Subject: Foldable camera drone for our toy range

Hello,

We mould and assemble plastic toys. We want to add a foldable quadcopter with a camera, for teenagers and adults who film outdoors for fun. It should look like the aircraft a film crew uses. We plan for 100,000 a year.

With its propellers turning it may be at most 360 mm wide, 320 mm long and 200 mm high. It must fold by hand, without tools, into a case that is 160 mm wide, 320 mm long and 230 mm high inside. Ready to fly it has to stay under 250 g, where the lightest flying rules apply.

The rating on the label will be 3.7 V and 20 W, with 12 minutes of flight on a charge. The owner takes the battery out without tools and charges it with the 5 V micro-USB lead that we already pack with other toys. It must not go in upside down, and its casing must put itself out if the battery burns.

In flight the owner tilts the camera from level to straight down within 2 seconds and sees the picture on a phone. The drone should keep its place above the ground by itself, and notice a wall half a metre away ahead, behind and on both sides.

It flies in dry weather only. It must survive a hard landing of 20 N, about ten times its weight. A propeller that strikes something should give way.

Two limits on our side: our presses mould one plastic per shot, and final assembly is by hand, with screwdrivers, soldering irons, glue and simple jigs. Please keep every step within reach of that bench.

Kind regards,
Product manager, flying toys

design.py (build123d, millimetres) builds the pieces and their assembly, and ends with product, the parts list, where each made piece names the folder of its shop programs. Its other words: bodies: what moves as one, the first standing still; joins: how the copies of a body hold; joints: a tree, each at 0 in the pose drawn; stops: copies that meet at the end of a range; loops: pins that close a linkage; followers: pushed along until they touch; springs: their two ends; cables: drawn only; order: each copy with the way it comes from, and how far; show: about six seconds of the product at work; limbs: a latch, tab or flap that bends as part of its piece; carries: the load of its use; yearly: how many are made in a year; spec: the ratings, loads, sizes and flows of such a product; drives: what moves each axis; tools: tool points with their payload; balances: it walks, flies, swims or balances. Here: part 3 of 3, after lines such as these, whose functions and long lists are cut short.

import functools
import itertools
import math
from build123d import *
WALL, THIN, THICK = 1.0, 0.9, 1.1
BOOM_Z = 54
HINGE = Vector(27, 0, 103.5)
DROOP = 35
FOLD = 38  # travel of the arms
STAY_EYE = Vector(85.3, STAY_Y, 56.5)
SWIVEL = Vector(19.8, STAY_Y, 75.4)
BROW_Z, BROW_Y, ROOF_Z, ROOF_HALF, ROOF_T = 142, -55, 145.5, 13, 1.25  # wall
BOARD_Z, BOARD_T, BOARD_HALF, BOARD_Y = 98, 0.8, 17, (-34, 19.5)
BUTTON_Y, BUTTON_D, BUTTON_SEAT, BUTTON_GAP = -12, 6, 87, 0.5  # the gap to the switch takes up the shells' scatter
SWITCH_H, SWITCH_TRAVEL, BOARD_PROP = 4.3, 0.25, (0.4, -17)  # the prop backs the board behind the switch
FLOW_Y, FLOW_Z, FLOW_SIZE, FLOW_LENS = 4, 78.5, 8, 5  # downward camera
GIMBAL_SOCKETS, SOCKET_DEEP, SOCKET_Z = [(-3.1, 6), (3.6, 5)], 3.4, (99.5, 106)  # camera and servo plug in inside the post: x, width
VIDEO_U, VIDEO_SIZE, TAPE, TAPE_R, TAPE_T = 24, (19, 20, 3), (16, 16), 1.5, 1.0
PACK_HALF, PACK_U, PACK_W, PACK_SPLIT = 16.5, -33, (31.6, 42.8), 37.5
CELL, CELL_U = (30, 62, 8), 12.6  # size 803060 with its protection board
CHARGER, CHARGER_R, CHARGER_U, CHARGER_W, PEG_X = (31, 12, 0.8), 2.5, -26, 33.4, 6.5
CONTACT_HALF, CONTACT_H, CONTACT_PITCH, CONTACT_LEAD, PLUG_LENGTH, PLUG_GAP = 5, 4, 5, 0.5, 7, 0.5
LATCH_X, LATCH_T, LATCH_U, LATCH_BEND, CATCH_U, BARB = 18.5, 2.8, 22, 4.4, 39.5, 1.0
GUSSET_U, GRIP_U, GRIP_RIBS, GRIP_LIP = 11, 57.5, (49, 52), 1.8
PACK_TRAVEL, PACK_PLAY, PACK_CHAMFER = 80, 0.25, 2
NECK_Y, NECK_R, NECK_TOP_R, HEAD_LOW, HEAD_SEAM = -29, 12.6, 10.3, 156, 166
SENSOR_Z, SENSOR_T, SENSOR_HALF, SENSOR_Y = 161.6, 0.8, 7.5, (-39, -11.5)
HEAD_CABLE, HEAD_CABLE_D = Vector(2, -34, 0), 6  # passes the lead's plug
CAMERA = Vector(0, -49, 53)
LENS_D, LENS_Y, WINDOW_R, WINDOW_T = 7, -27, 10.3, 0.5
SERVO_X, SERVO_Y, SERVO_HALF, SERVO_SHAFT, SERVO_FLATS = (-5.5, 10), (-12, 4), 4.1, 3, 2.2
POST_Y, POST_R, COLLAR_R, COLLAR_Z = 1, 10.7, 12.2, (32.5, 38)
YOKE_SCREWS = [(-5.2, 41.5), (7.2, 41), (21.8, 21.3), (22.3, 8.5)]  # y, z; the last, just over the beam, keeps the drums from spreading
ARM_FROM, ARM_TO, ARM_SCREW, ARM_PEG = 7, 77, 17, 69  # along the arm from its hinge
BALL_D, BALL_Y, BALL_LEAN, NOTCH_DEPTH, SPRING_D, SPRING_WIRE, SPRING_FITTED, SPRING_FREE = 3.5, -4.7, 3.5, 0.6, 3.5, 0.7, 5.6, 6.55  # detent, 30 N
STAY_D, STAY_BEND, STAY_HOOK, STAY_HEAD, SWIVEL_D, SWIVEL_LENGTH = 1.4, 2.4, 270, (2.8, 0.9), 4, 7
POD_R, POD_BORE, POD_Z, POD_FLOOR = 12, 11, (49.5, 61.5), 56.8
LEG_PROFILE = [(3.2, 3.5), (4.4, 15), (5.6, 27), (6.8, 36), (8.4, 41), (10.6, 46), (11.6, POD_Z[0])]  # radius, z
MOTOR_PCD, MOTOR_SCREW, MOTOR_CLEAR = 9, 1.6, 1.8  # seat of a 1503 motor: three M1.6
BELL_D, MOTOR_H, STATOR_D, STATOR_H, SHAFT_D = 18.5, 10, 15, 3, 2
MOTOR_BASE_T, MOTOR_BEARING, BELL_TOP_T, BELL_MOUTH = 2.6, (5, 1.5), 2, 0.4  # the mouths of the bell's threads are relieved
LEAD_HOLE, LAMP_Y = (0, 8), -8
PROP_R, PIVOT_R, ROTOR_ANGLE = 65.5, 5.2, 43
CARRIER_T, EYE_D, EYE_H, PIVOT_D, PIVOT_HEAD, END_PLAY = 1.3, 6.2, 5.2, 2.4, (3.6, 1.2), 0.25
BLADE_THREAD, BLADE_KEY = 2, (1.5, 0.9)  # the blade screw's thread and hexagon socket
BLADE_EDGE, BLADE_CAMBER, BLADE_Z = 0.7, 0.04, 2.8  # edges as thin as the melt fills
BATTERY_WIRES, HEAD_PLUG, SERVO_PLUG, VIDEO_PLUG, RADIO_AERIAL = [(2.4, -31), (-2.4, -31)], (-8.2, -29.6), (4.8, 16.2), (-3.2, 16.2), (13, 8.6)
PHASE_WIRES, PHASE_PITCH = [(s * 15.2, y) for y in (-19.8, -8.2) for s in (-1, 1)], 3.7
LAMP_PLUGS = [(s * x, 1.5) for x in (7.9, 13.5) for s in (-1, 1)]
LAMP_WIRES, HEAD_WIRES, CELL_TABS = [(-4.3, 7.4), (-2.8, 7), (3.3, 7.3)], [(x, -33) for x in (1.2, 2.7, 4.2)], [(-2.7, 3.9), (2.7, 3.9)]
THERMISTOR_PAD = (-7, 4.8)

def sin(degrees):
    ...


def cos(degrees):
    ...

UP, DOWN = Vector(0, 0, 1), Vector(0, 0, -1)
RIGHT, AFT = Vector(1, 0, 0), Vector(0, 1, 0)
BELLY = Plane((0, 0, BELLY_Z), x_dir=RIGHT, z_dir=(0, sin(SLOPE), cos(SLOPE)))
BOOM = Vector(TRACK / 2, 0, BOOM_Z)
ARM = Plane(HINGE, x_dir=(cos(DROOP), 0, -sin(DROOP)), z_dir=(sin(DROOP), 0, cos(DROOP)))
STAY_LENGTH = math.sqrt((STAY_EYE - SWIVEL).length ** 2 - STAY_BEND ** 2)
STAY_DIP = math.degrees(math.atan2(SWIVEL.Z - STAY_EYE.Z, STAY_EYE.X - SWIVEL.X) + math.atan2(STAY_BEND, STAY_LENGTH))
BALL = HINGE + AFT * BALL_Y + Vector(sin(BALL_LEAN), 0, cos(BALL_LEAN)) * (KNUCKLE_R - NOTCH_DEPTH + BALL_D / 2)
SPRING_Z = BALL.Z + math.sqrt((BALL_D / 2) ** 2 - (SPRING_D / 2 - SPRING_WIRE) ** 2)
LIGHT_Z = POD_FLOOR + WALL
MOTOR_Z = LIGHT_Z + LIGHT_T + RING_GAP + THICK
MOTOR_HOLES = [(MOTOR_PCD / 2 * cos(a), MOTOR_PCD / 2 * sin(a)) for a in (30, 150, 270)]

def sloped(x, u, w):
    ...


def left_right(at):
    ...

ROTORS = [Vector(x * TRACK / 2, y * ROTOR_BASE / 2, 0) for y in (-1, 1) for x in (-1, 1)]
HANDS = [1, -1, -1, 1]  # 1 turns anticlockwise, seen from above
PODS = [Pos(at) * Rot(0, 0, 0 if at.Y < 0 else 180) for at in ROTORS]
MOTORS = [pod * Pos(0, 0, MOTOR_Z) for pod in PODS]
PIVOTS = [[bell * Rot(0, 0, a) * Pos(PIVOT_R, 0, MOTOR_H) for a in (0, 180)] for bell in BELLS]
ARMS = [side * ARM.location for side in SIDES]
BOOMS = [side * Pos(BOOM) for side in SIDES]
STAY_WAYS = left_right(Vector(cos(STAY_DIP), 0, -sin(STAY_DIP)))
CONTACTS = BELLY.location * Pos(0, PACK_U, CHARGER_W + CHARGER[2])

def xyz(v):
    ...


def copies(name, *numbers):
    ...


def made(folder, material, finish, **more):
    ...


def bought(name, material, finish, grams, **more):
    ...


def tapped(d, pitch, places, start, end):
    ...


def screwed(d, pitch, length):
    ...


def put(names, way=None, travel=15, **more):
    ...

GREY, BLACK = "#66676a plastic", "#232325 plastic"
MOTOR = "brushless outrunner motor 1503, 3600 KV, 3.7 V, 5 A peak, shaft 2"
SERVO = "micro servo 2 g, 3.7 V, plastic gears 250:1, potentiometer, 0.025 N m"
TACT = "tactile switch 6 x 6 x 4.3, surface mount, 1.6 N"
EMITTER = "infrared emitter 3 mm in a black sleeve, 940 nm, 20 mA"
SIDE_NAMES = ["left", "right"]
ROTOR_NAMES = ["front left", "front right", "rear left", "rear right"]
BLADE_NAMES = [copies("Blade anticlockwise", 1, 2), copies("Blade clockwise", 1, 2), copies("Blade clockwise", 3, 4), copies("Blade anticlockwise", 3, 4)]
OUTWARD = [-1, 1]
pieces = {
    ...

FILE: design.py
    "Yoke left": made("yoke_left", "ABS", BLACK), "Yoke right": made("yoke_right", "ABS", BLACK), "Drum cap": made("drum_cap", "ABS", BLACK),
    "Camera front": made("camera_front", "ABS", BLACK), "Camera back": made("camera_back", "ABS", BLACK),
    "Bezel": made("bezel", "ABS", "#a4a5a8 plastic"), "Window": made("window", "PC", "clear"),
    "Root sleeve": made("root_sleeve", "PA6", BLACK), "Arm tube": made("arm_tube", "aluminium 7075-T6", "dark grey anodised"), "Boom": made("boom", "aluminium 7075-T6", "black anodised"),
    "Tee plain half": made("tee_plain", "ABS", BLACK), "Tee counterbored half": made("tee_counterbored", "ABS", BLACK),
    "Stay": made("stay", "stainless spring steel 301", "blackened steel"), "Swivel": made("swivel", "acetal (POM)", BLACK), "Detent spring": made("detent_spring", "spring steel", "spring steel"),
    "Pod": made("pod", "ABS", BLACK), "Leg": made("leg", "ABS", BLACK), "Leg lens": made("leg_lens", "PC", "#a6f05a plastic"),
    "Foot": made("foot", "TPE", "black rubber"), "Light ring": made("light_ring", "PC", "#8f6fe0 plastic"),
    "Blade carrier": made("blade_carrier", "PA6-GF30", BLACK),
    "Blade anticlockwise": made("blade_anticlockwise", "PA6", "#45464a plastic"), "Blade clockwise": made("blade_clockwise", "PA6", "#45464a plastic"),
    # Hardened, and tightened on its shoulder with 0.12 N m: the 375 N keep it seated under the blade's pull
    "Blade screw": made("blade_screw", "bolt steel 23MnB4", "nickel", threads=[{"male": True, "d": MOTOR_SCREW, "pitch": 0.35, "from": [0, 0, -0.35], "to": [0, 0, -BLADE_THREAD]}]),
    "Main board": made("main_board", "FR4", "green"), "Light board": made("light_board", "FR4", "white"),
    "Sensor board": made("sensor_board", "FR4", "black"), "Charger board": made("charger_board", "FR4", "green"),
    "Motor base": bought(MOTOR, "aluminium 6061-T6", "aluminium", 0.7, threads=tapped(MOTOR_SCREW, 0.35, MOTOR_HOLES, 0, MOTOR_BASE_T)),
    "Motor bearing": bought(MOTOR, "bearing steel 100Cr6", "steel", 0.15),
    "Motor stator": bought(MOTOR, "copper on silicon steel", "copper", 2.9),
    "Motor bell": bought(MOTOR, "aluminium, steel and magnets", "aluminium", 2.8, threads=tapped(MOTOR_SCREW, 0.35, [(PIVOT_R, 0), (-PIVOT_R, 0)], MOTOR_H - BELL_MOUTH, MOTOR_H - BELL_TOP_T)),
    "Tilt servo": bought(SERVO, "PA6", "black plastic", 2.0), "Tilt servo output": bought(SERVO, "acetal (POM)", "white plastic", 0.1),
    "Front camera": bought("camera module 2 megapixel, M7 lens, 3.3 V 0.2 W", "plastic and glass", "black plastic", 1.5),
    "Downward camera": bought("camera module 1 megapixel with optical flow, 8 x 8, 3.3 V 0.1 W", "plastic and glass", "black plastic", 0.5),
    "Video module": bought("Wi-Fi video module 2.4 GHz for two cameras, 3.7 V 0.9 W", "FR4 and tinplate", "steel", 2.2),
    "Cell": bought("lithium polymer pouch cell 803060, 8 x 30 x 62, 3.7 V, 1500 mAh, 15 C, with 20 A protection board and thermistor", "foil pouch, lithium polymer", "silver foil", 28),
    "Battery socket": bought("blade battery connector, 2 poles, 20 A, board socket", "PA6 and brass", "black plastic", 0.5),
    "Battery plug": bought("blade battery connector, 2 poles, 20 A, wired plug", "PA6 and brass", "black plastic", 0.8),
    "Camera socket": bought("keyed in-line socket 1 mm, 4 poles, 1 A, on a lead", "PA6 and brass", "white plastic", 0.12),
    "Servo socket": bought("keyed in-line socket 1 mm, 3 poles, 1 A, on a lead", "PA6 and brass", "white plastic", 0.1),
    "Power switch": bought(TACT, "PA6", "black plastic", 0.25), "Switch plunger": bought(TACT, "acetal (POM)", "grey plastic", 0.025),
    "End emitter": bought(EMITTER + ", short leads", "epoxy", "black plastic", 0.1), "Side emitter": bought(EMITTER + ", long leads", "epoxy", "black plastic", 0.1),
    "Infrared receiver": bought("infrared receiver 38 kHz, domed, 3.3 V 1 mA", "epoxy", "black plastic", 0.25),
    "Hinge pin": bought("headed pin 2 x 19, head 3, straight knurl 2.25 x 2.5 under it", "steel C45", "blackened steel", 0.49),  # the knurl bites into the front cheek, and is drawn plain
    "Boom pin": {"bought": "ISO2338 1.5x4"}, "Detent ball": {"bought": "BALL 3.5"},
    # A dry nylon patch locks these in the motor's metal; no liquid meets the plastics. At 0.03 N m the head presses the pod's floor with 8 MPa.
    "Motor screw": bought("washer-head screw M1.6 x 6, head 4.2, cross recess, with nylon patch", "steel C10C", "steel", 0.16, threads=screwed(MOTOR_SCREW, 0.35, 6)),
    "Shell screw": {"bought": "TAPPING 1.7x6"}, "Long screw": {"bought": "TAPPING 1.7x8"}, "Board screw": {"bought": "TAPPING 1.7x5"},
    "Small screw": {"bought": "TAPPING 1.4x6", "finish": "blackened steel"},
    # These two end flat, flush with the bores in which the leads lie
    "Leg screw": bought("flat-ended tapping screw 1.4 x 4, pan head, cross recess", "case-hardening steel 16MnCr5", "blackened steel", 0.08, threads=screwed(1.4, -0.5, 4)),
    "Sleeve screw": bought("flat-ended tapping screw 1.4 x 2.5, low head, cross recess", "case-hardening steel 16MnCr5", "blackened steel", 0.05, threads=screwed(1.4, -0.5, 2.5)),
    "Stay screw": bought("washer-head tapping screw 1.4 x 4, head 4.5, cross recess", "case-hardening steel 16MnCr5", "blackened steel", 0.12, threads=screwed(1.4, -0.5, 4)),
}

bodies = {"fuselage": ["Frame-1"],
          "battery": ["Battery tray-1", "Battery lid-1", "Cell-1", "Charger board-1", "Battery socket-1"],
          "button": ["Power button-1"], "plunger": ["Switch plunger-1"],
          "camera": ["Camera front-1", "Camera back-1", "Bezel-1", "Window-1", "Front camera-1", "Tilt servo-1", *copies("Small screw", 7, 8)]}
joins = [["Nose lens-1", "Upper shell-1", "glue"], ["Nose lens-2", "Upper shell-1", "glue"], ["Power switch-1", "Main board-1", "solder"],
         ["Downward camera-1", "Belly cover-1", "glue"], ["Foam tape-1", "Belly cover-1", "glue"], ["Video module-1", "Foam tape-1", "glue"], ["Battery plug-1", "Frame-1", "glue"],
         ["Camera socket-1", "Belly cover-1", "glue"], ["Servo socket-1", "Belly cover-1", "glue"],
         ["Battery lid-1", "Battery tray-1", "glue"],  # all along the seam, in a jig
         ["Cell-1", "Battery tray-1", "glue"],  # by thin double-sided tape
         ["Battery socket-1", "Charger board-1", "solder"],
         *([name, "Sensor board-1", "solder"] for name in [*copies("End emitter", 1, 2), *copies("Side emitter", 1, 2), "Infrared receiver-1"]),
         ["Drum cap-1", "Yoke left-1", "glue"], ["Drum cap-2", "Yoke right-1", "glue"],
         ["Bezel-1", "Camera front-1", "glue"], ["Front camera-1", "Camera front-1", "glue"], ["Tilt servo-1", "Camera back-1", "glue"]]
LATCHES = [f"{side} latch" for side in SIDE_NAMES]
joints = [{"name": "tilt", "type": "hinge", "on": "fuselage", "moves": "camera", "at": xyz(CAMERA), "axis": [1, 0, 0], "range": [0, 90]},
          {"name": "battery", "type": "slide", "on": "fuselage", "moves": "battery", "at": xyz(sloped(0, 0, PACK_SPLIT)), "axis": xyz(BELLY.y_dir), "range": [-PACK_PLAY, PACK_TRAVEL],
           "comes_out": True, "after": {latch: LATCH_BEND for latch in LATCHES}, "holds_by": [LATCHES[0], "Frame-1"]},
          {"name": "power", "type": "slide", "on": "fuselage", "moves": "button", "at": [0, BUTTON_Y, BUTTON_SEAT], "axis": [0, 0, 1], "range": [0, BUTTON_GAP + SWITCH_TRAVEL], "holds_by": "hand"},
          {"name": "switch", "type": "slide", "on": "fuselage", "moves": "plunger", "at": [0, BUTTON_Y, BOARD_Z - SWITCH_H], "axis": [0, 0, 1], "range": [0, SWITCH_TRAVEL]}]
limbs = [{"name": latch, "of": "Battery tray-1", "box": [[min(s * 18, s * 24), LATCH_U + 1, PACK_W[0] - 1], [max(s * 18, s * 24), GRIP_U + 1, PACK_SPLIT + 1]],
          "at": xyz(sloped(s * (LATCH_X + LATCH_T / 2), LATCH_U + 1, (PACK_W[0] + PACK_SPLIT) / 2)), "axis": xyz(BELLY.z_dir * s), "range": [0, LATCH_BEND]} for latch, s in zip(LATCHES, OUTWARD)]
stops = [{"joint": "power", "at": 0, "between": ["Power button-1", "Belly cover-1"]}, {"joint": "switch", "at": SWITCH_TRAVEL, "between": ["Switch plunger-1", "Power switch-1"]},
         {"joint": "battery", "at": -PACK_PLAY, "between": ["Battery tray-1", "Upper shell-1"]}]
drives = [{"joint": "tilt", "by": ["Tilt servo-1", "Tilt servo output-1"], "rated": 0.01, "peak": 0.025, "speed": 60, "brake": False}]
followers = [{"joint": "switch", "between": ["Switch plunger-1", "Power button-1"], "toward": -1}]
loops, springs, arm_groups, stay_groups = [], [], [], []

# The stay's swing and travel when the arm is folded
FOLDED_EYE = HINGE + (STAY_EYE - HINGE).rotate(Axis.Y, FOLD)
FOLDED_LENGTH = math.sqrt((FOLDED_EYE - SWIVEL).length ** 2 - STAY_BEND ** 2)
STAY_SWING = math.degrees(math.atan2(SWIVEL.Z - FOLDED_EYE.Z, FOLDED_EYE.X - SWIVEL.X) + math.atan2(STAY_BEND, FOLDED_LENGTH)) - STAY_DIP
PARKED = {f"{name} rotor": 90 - ROTOR_ANGLE for name in ROTOR_NAMES}  # blades along the booms

for k, (side, s) in enumerate(zip(SIDE_NAMES, OUTWARD)):
    n, arm, ends = k + 1, f"{side} arm", (k + 1, k + 3)
    ball, eye, hinge = left_right(BALL)[k], left_right(STAY_EYE)[k], f"{side.capitalize()} hinge bracket-1"
    bodies[arm] = [*(f"{name}-{n}" for name in ("Root sleeve", "Arm tube", "Boom", "Boom pin", "Tee plain half", "Tee counterbored half", "Sleeve screw", "Stay screw")),
                   *copies("Leg screw", *ends), *copies("Small screw", 2 * k + 1, 2 * k + 2),
                   *(f"{name}-{e}" for e in ends for name in ("Pod", "Leg", "Leg lens", "Foot", "Light ring", "Light board", "Motor base", "Motor stator")),
                   *(c for e in ends for c in [*copies("Motor bearing", 2 * e - 1, 2 * e), *copies("Motor screw", 3 * e - 2, 3 * e - 1, 3 * e)])]
    bodies.update({f"{side} swivel": [f"Swivel-{n}"], f"{side} stay": [f"Stay-{n}"], f"{side} detent": [f"Detent ball-{n}"]})
    joins.append([f"Hinge pin-{n}", hinge, "press"])
    joins += [[f"Arm tube-{n}", f"{name}-{n}", "glue"] for name in ("Root sleeve", "Tee plain half")]  # bonded in a jig; pins and screws only clock the tubes
    joins.append([f"Boom pin-{n}", f"Tee plain half-{n}", "glue"])
    joins += [[f"Boom-{n}", name, "glue"] for name in (f"Tee plain half-{n}", *copies("Pod", *ends))]
    joints += [{"name": f"{side} fold", "type": "hinge", "on": "fuselage", "moves": arm, "at": xyz(left_right(HINGE)[k]), "axis": [0, s, 0], "range": [0, FOLD],
                "after": {name: turn for name, turn in PARKED.items() if side in name}, "holds_by": [f"Detent ball-{n}", f"Root sleeve-{n}"], "lifted": True},
               {"name": f"{side} swivel", "type": "hinge", "on": "fuselage", "moves": f"{side} swivel", "at": xyz(left_right(SWIVEL)[k]), "axis": [0, s, 0], "range": [0, math.ceil(STAY_SWING)]},
               {"name": f"{side} stay", "type": "slide", "on": f"{side} swivel", "moves": f"{side} stay", "at": xyz(left_right(SWIVEL)[k]), "axis": xyz(-STAY_WAYS[k]),
                "range": [0, math.ceil(STAY_LENGTH - FOLDED_LENGTH)]},
               {"name": f"{side} detent", "type": "slide", "on": "fuselage", "moves": f"{side} detent", "at": xyz(ball), "axis": [0, 0, 1], "range": [0, NOTCH_DEPTH + 0.1]}]
    loops.append({"between": [f"{side} stay", arm], "at": xyz(eye), "axis": [0, 1, 0]})
    # Open, the stay's head also meets its swivel and takes most of the load; only the heel is listed
    stops += [{"joint": f"{side} fold", "at": 0, "between": [f"Root sleeve-{n}", hinge]}, {"joint": f"{side} fold", "at": FOLD, "between": [f"Root sleeve-{n}", "Frame-1"]}]
    followers.append({"joint": f"{side} detent", "between": [f"Detent ball-{n}", f"Root sleeve-{n}"], "toward": -1})
    springs.append({"copy": f"Detent spring-{n}", "from": [f"{side} detent", [ball.X, ball.Y, SPRING_Z]], "to": ["fuselage", [ball.X, ball.Y, SPRING_Z + SPRING_FITTED]]})

    way = Vector(s * cos(DROOP), 0, -sin(DROOP))
    # Both halves of the tee slide loose on the boom while the pods go on, and the leads are drawn out of the window between them
    steps = [put(f"Boom-{n}"), put(f"Boom pin-{n}", RIGHT * s), put(f"Tee plain half-{n}", AFT * s, 70), put(f"Tee counterbored half-{n}", AFT * -s, 70)]
    for e, out in zip(ends, (-AFT, AFT)):
        motor = [f"Motor base-{e}", *copies("Motor bearing", 2 * e - 1, 2 * e), f"Motor stator-{e}", f"Motor bell-{e}"]
        steps += [{"group": f"pod {e}", "steps": [put(f"Pod-{e}"), put(f"Light board-{e}", UP), put(f"Light ring-{e}", UP), put(motor, UP), put(copies("Motor screw", 3 * e - 2, 3 * e - 1, 3 * e), DOWN)]},
                  put(f"@pod {e}", out, 20),
                  {"group": f"leg {e}", "steps": [put(f"Leg-{e}"), put(f"Leg lens-{e}", out), put(f"Foot-{e}", DOWN)]},
                  put(f"@leg {e}", turn={"at": xyz((PODS[e - 1] * Pos(0, -LEG_PROFILE[-1][0], POD_Z[0])).position), "axis": [out.Y, 0, 0], "angle": 13}, path=[xyz(out * -0.6), xyz(DOWN * 15)]),
                  put(f"Leg screw-{e}", DOWN)]
    # The arm tube, with the leads through it, is laid into the open tee
    steps += [put(f"Arm tube-{n}", path=[xyz(AFT * -s * 13), xyz(-way * 25)], aside={f"Tee counterbored half-{n}": xyz(AFT * -s * 28)}), put(copies("Small screw", 2 * k + 1, 2 * k + 2), AFT * -s, 12),
              put(f"Root sleeve-{n}", -way, 25), put(f"Sleeve screw-{n}", Vector(-s * sin(DROOP), 0, -cos(DROOP)), 8)]
    # The bracket lies on its back, so that its pocket holds spring and ball until the knuckle presses on them
    hinged = [put(hinge), put(f"Detent spring-{n}", DOWN, 25), put(f"Detent ball-{n}", DOWN, 25), {"group": arm, "steps": steps}, put(f"@{arm}", DOWN, 30), put(f"Hinge pin-{n}", -AFT, 25)]
    arm_groups += [{"group": f"{side} wing", "steps": hinged}, put(f"@{side} wing", UP, 40), put(f"Shell screw-{10 + n}", UP)]
    # With the drone on its back, each swivel drops into its seat in the frame
    stay_groups += [{"group": f"{side} link", "steps": [put(f"Stay-{n}"), put(f"Swivel-{n}", -AFT, 8)]},
                    put(f"@{side} link", AFT, 8, turn={"at": xyz(eye), "axis": [0, -s, 0], "angle": 20}), put(f"Stay screw-{n}", AFT, 8)]

propellers = []
for k, name in enumerate(ROTOR_NAMES):
    n, rotor, screws = k + 1, f"{name} rotor", copies("Blade screw", 2 * k + 1, 2 * k + 2)
    bodies[rotor] = [f"Motor bell-{n}", f"Blade carrier-{n}", *screws]
    joins += [[f"Leg lens-{n}", f"Leg-{n}", "glue"], [f"Foot-{n}", f"Leg-{n}", "snap"]]
    joints.append({"name": rotor, "type": "hinge", "on": f"{SIDE_NAMES[k % 2]} arm", "moves": rotor, "at": xyz(MOTORS[k].position), "axis": [0, 0, HANDS[k]]})
    # Hovering takes 6,400 rpm, 4.4 mN m and 1.9 A. Full throttle at 3.7 V gives 8,900 rpm and 1.9 times the weight; on a full cell at most 10,000 rpm, 10.7 mN m and 4.3 A.
    drives.append({"joint": rotor, "by": [f"Motor stator-{n}", f"Motor bell-{n}"], "rated": 0.006, "peak": 0.0107, "speed": 60000, "brake": False})
    for letter, copy, pivot in zip("ab", BLADE_NAMES[k], PIVOTS[k]):
        bodies[f"{name} blade {letter}"] = [copy]
        joints.append({"name": f"{name} blade {letter}", "type": "hinge", "on": rotor, "moves": f"{name} blade {letter}", "at": xyz(pivot.position + UP * (CARRIER_T + BLADE_Z)), "axis": [0, 0, HANDS[k]],
                       "range": [-130, 133], "holds_by": "load"})  # free: turning flings it out, with 10 N when hovering
    propellers += [put(f"Blade carrier-{n}", UP), put(BLADE_NAMES[k], UP), put(screws, UP)]

order = [
    put("Frame-1"),
    {"group": "main board", "steps": [put("Main board-1"), put(["Power switch-1", "Switch plunger-1"], DOWN)]},
    put("@main board", DOWN, 55), put(copies("Board screw", 1, 2, 3, 4), DOWN, 45), put("Battery plug-1", UP),
    *arm_groups,
    {"group": "upper shell", "steps": [
        put("Upper shell-1"), put("Nose lens-1", -RIGHT), put("Nose lens-2", RIGHT), put("Neck-1", UP),
        {"group": "head", "steps": [
            put("Head base-1"),
            {"group": "sensors", "steps": [put("Sensor board-1"), put([*copies("End emitter", 1, 2), *copies("Side emitter", 1, 2), "Infrared receiver-1"], UP)]},
            put("@sensors", UP), put("Head top-1", UP, 20), put(copies("Small screw", 5, 6), DOWN, 25)]},
        put("@head", UP), put(copies("Shell screw", 7, 8), DOWN, 40)]},
    put("@upper shell", UP, 50), put(copies("Shell screw", 1, 2), DOWN),
    {"group": "belly", "steps": [put("Belly cover-1"), put(["Power button-1", "Downward camera-1", "Foam tape-1", "Camera socket-1", "Servo socket-1"], UP, 40), put("Video module-1", UP, 40)]},
    *stay_groups,
    put("@belly", DOWN, 45), put([*copies("Shell screw", 3, 4, 5, 6), *copies("Long screw", 1, 2)], DOWN, 25),
    {"group": "camera", "steps": [
        put("Camera front-1"), put("Front camera-1", AFT, 35), put("Window-1", -AFT), put("Bezel-1", -AFT),
        {"group": "camera back", "steps": [put("Camera back-1"), put(["Tilt servo-1", "Tilt servo output-1"], -AFT)]},
        put("@camera back", AFT, 20), put(copies("Small screw", 7, 8), AFT)]},
    # Camera and servo are plugged into the belly's sockets before the left half closes over their leads
    put("Yoke right-1", RIGHT, 25), put("@camera", -RIGHT, 25), put("Yoke left-1", -RIGHT, 25), put([*copies("Shell screw", 9, 10), *copies("Long screw", 3, 4)], -RIGHT, 25),
    put("Drum cap-1", -RIGHT, 8), put("Drum cap-2", RIGHT, 8),
    *propellers,
    {"group": "battery", "steps": [
        put("Battery tray-1"), put("Cell-1", BELLY.z_dir, 20),
        {"group": "charger", "steps": [put("Charger board-1"), put("Battery socket-1", BELLY.z_dir)]},
        put("@charger", BELLY.z_dir), put("Battery lid-1", BELLY.z_dir, 20)]},
    put("@battery", BELLY.y_dir, PACK_TRAVEL + 10),
]

PLUG_H, HEAD_PLUG_H = 3.1, 2.2  # of the 1 mm sockets on the main board, and of the head's 0.8 mm socket
BOARD_TOP = BOARD_Z + BOARD_T
SERVO_WIRES = [(-1, "red"), (0, "brown"), (1, "orange")]
HEAD_LOOP = [((9, -33, 138), (1, -0.3, -0.2)), ((13, -43, 135), -AFT), ((0, -52, 133), -RIGHT), ((-13, -43, 131), AFT)]  # the slack of the head's lead, in the nose


def run(body, place, *stations):
    """Points of a cable's way, each with its heading, given in a piece's own frame."""
    frame = Plane(place)
    return [[body, xyz(frame.from_local_coords(Vector(at))), xyz(frame.from_local_coords(Vector(way).normalized()) - frame.origin)] for at, way in stations]


def inside(*stations):
    return run("fuselage", Location(), *stations)


def cable(d, colour, *runs):
    return {"d": d, "finish": f"{colour} rubber", "through": [point for part in runs for point in part]}


def pod_cables(k):
    """Motor and lamp leads of one pod: through boom and arm, under the hinge pin, and in a slack loop to the main board. The motor's is soldered from below."""
    s, end = (int(math.copysign(1, c)) for c in (ROTORS[k].X, ROTORS[k].Y))
    arm, tube, boom, y = f"{SIDE_NAMES[k % 2]} arm", ARMS[k % 2], BOOMS[k % 2], s * end
    reach, inward, drop = (BOOM - HINGE).length, -RIGHT, 8 * end

    def through_arm(aside, under, bend):
        return run(arm, boom, (-ARM.x_dir * 2.3 + ARM.z_dir * under + AFT * y * (0.8 + bend), -AFT * y)) + run(
            arm, tube, ((reach - 2.3 - bend, y * 0.8, under), inward), ((ARM_PEG - 8, y * aside, 0), inward), ((ARM_SCREW, y * aside, 0), inward),
            *(((x, y * aside, -math.sqrt(2.4 ** 2 + (aside > 1) * 1.4 - aside ** 2)), inward) for x in (2, -4)))

    holes, socket = Vector(*PHASE_WIRES[k], BOARD_Z), Vector(*LAMP_PLUGS[k], BOARD_TOP + PLUG_H)
    motor = cable(1.4, "black", run(arm, PODS[k], ((0, 7.2, MOTOR_Z + 3.8), DOWN), ((*LEAD_HOLE, MOTOR_Z - 0.5), DOWN), ((*LEAD_HOLE, POD_FLOOR + 0.3), DOWN), ((0, 12.5, 52.6), AFT), ((0, 26, BOOM_Z + 0.7), AFT)),
                  through_arm(0.75, 0.7, 4.6), inside(((s * 18.6, drop * 0.55, 106), (-s * 0.3, drop, 0)), ((s * (BOARD_HALF + 1.1), drop, BOARD_TOP + 1.5), DOWN), ((s * (BOARD_HALF + 1.1), drop, BOARD_Z - 1), DOWN),
                                                     ((s * 16.6, (drop + holes.Y) / 2, 91.8), (-s * 0.25, -1, 0)), (holes + DOWN, UP), (holes, UP)))
    lamp = cable(0.9, "white", run(arm, PODS[k], ((*LAMP_WIRES[1], LIGHT_Z), DOWN), ((-1.3, 10.8, BOOM_Z), (0.2, 1, 0)), ((-1.3, 26, BOOM_Z - 0.6), AFT)),
                 through_arm(2.1, -0.7, 4.6), inside((((socket.X + s * 20.5) / 2, socket.Y + end * 1.2, 107 - end * 0.5), (-s, 0, 0)), (socket, DOWN)))
    return [motor, lamp]


def through_yoke(x, z, end):
    """From the camera through the left spigot, round beam and gimbal arm, behind the lowest boss, and up the post to a socket at x = end."""
    return run("fuselage", Pos(CAMERA), ((-16.4, 0, z), -RIGHT), ((-20.6, 4.2, z), AFT), ((-20.3, 9.5, z), (0.25, 1, 0)), ((-12, 20.6, z), (0.8, 1, 0)), ((x - 5, 24, 2 + z), (1, 0.1, 0.6)),
               ((x, 25.25, YOKE_SCREWS[-1][1]), UP), ((x, 23, 14.5), (0, -0.6, 1)), ((x, 19.75, 19.25), (0, -1, 1)), ((x, 13, 25.9), (0, -1, 0.6)), ((x, 5, 29), (0, -1, 0.9)), (((x + end) / 2, POST_Y, 37), (0.06 * (end - x), 0, 1)),
               ((end, POST_Y, SOCKET_Z[0] + 3 - CAMERA.Z), UP))


def behind_socket(x):
    return (x, CAMERA.Y + POST_Y, SOCKET_Z[1] + 0.6), UP


def video_socket(x):
    return run("fuselage", BELLY.location, ((x, VIDEO_U - VIDEO_SIZE[1] / 2 + 2, THIN + TAPE_T + VIDEO_SIZE[2]), DOWN))


# Rails:   CELL 3.7 V, 4.2 when full, 20 A, from the cell through the blade connector and two 18 AWG leads to the main switch on the main board.
#          VBAT, 20 A, behind that switch; a shunt measures it, and the controller holds it to 18 A and stops a blocked rotor. VAUX, 1.5 A, from VBAT through a resettable fuse.
#          3.3 V, 0.3 A, from a regulator on CELL, which the power button wakes: its switch carries under 1 mA. 5 V, 0.5 A, from the pack's micro-USB socket to the charger board.
# Motors:  each has a sensorless 5 A bridge of six transistors, with dividers and a star point, on the main board, and a lead of three enamelled 26 AWG wires in one sleeve (4.3 A at most).
# Lamps:   VAUX and one data line, by a three-core lead to each light board.
# Servo:   VAUX and a pulse output, by three wires through the socket in the post and the left spigot; its potentiometer is inside it.
# Cameras: a lead each to the video module, the front one through the socket in the post. The module has VAUX and a serial line from the main board.
# Head:    3.3 V and a serial line, by three 32 AWG wires through the neck to a 0.8 mm plug, the only one of its series. Gyroscope, barometer and radio are on the main board.
# Stop:    the power button resets the controller, which opens the main switch; so does the handset's stop command. There are no brakes, encoders or fans. The cell's protection board stands for a fuse.
# The leads of head, servo and video module are long enough to be plugged in with their shell 45 mm off its place.
# Leads are fixed with a spot of glue beside their pads. Motor, lamp and camera leads are drawn as one cable each, and the plugs not at all
cables = [
    *(lead for k in range(4) for lead in pod_cables(k)),
    *(cable(1.8, colour, run("fuselage", CONTACTS, ((-x, -PLUG_GAP - PLUG_LENGTH, 1.6), -AFT)), inside(((-x, y, 123), DOWN), ((0, y + x / 2, 112), (x, 0, -8)), ((x, y, BOARD_TOP + 2), DOWN), ((x, y, BOARD_TOP), DOWN)))
      for (x, y), colour in zip(BATTERY_WIRES, ("red", "black"))),
    # The cell's tabs are strips 4 wide, and its thermistor has one lead here and the other on the minus tab; all are drawn by their thickness
    *(cable(0.3, colour, run("battery", BELLY.location, ((x, CELL_U - CELL[1] / 2, CHARGER_W + 3.3), -AFT), ((x, CHARGER_U + u, CHARGER_W + CHARGER[2]), DOWN)))
      for (x, u), colour in zip([*CELL_TABS, THERMISTOR_PAD], ("red", "black", "white"))),
    *(cable(0.5, colour, run("camera", Pos(CAMERA), ((SERVO_X[0], 0, 0.9 + k / 2), -RIGHT)), through_yoke(3.6 + k / 2, 0.9 + k / 2, GIMBAL_SOCKETS[1][0] + k)) for k, colour in SERVO_WIRES),
    *(cable(0.5, colour, inside(behind_socket(GIMBAL_SOCKETS[1][0] + k), ((5 + k / 2, -44.5, 110), (0.2, 1, 0)), ((7 + k / 2, -40, 103), (0.1, 0.5, -1)), ((7.5 + k / 2, -34, 96), BELLY.y_dir),
                                ((7.5 + k / 2, -12, 86), BELLY.y_dir), ((8 + k / 2, 12, 80), AFT), ((6.5 + k / 2, 27, 82.5), (0, 0.3, 1)), ((SERVO_PLUG[0] + k, 21, 88), (0, -1, 0.4)),
                                ((SERVO_PLUG[0] + k, SERVO_PLUG[1], BOARD_Z - PLUG_H), UP))) for k, colour in SERVO_WIRES),
    cable(1.0, "black", run("camera", Pos(CAMERA), ((-6.5, LENS_Y + 10, -0.6), (-0.3, 1, 0)), ((-8.5, -7, -0.6), (-0.2, 1, 0))), through_yoke(2, -0.6, GIMBAL_SOCKETS[0][0])),
    cable(1.0, "black", inside(behind_socket(GIMBAL_SOCKETS[0][0]), ((-4, -44, 110.5), (-0.2, 1, 0)), ((-5.5, -39.5, 103), (-0.1, 0.5, -1)), ((-6.5, -34, 96.3), BELLY.y_dir),
                               ((-7.5, -12, 86), BELLY.y_dir), ((-7.5, 8, 78.5), AFT), ((-6.6, 14, 78.3), (0.2, 1, -0.4))), video_socket(-6)),
    cable(0.3, "orange", inside(((0, FLOW_Y + 2, FLOW_Z + 3.5), UP), ((0, FLOW_Y + 8, FLOW_Z + 6), AFT)), video_socket(0)),
    cable(1.2, "red", inside(((*VIDEO_PLUG, BOARD_Z - PLUG_H), DOWN), ((-4, 23, 87), (0, 1, -0.3)), ((-5, 40, 81), (0, 1, -0.3)), ((0, 46, 79), RIGHT), ((5, 40, 78), -AFT), ((5.5, 21, 78.5), -AFT)), video_socket(6)),
    *(cable(0.4, colour, inside(((*HEAD_WIRES[k + 1], SENSOR_Z), DOWN), (HEAD_CABLE + Vector(0.6 * k, 0, HEAD_LOW), DOWN), (HEAD_CABLE + Vector(0.6 * k, 0, ROOF_Z - 1), DOWN),
                                *((Vector(at) + UP * 0.7 * k, way) for at, way in HEAD_LOOP), ((-9, -31 + 0.7 * k, 119), (0.1, 0.2, -1)), ((HEAD_PLUG[0], HEAD_PLUG[1] + 0.8 * k, BOARD_TOP + HEAD_PLUG_H), DOWN)))
      for k, colour in ((-1, "red"), (0, "black"), (1, "white"))),
    # The aerials of radio and video module end free, taped inside the belly
    cable(0.7, "grey", inside(((*RADIO_AERIAL, BOARD_Z), DOWN), ((15, 2, 87), (0, -1, -0.2)), ((15, -14, 89), -BELLY.y_dir))),
    cable(0.7, "grey", run("fuselage", BELLY.location, ((-VIDEO_SIZE[0] / 2, VIDEO_U + 4, THIN + TAPE_T + 0.4), -RIGHT), ((-13, VIDEO_U, WALL + 0.8), -AFT), ((-12.5, 0, WALL + 0.5), -AFT))),
]


def spun(turns):
    return {name: parked + 360 * turns for name, parked in PARKED.items()}


product = {
    "name": "Folding camera quadcopter",
    "yearly": 100000,
    "pieces": pieces, "bodies": bodies, "joins": joins, "joints": joints, "limbs": limbs, "stops": stops, "loops": loops, "followers": followers, "springs": springs,
    "drives": drives, "tools": [{"on": "Front camera-1", "at": xyz(CAMERA + AFT * LENS_Y), "payload_kg": 0}],
    "balances": True,  # it flies
    "carries": [{"on": ["Frame-1"], "newtons": 20}],  # a hard landing, at ten times its weight; it lasts only a moment
    "cables": cables, "order": order,
    "show": [{"move": PARKED, "seconds": 0.4}, {"move": {"left fold": FOLD, "right fold": FOLD}, "seconds": 1}, {"move": {"left fold": 0, "right fold": 0}, "seconds": 1},
             {"move": {"power": BUTTON_GAP + SWITCH_TRAVEL}, "seconds": 0.2}, {"move": {"power": 0}, "light": True, "seconds": 0.2},
             {"move": {**spun(4), "tilt": 90}, "seconds": 1.8, "steady": True}, {"move": {**spun(8), "tilt": 0}, "seconds": 1.8, "steady": True}],
    "spec": {"grams": 170, "volts": 3.7, "watts": 20, "run_hours": 0.2},
}
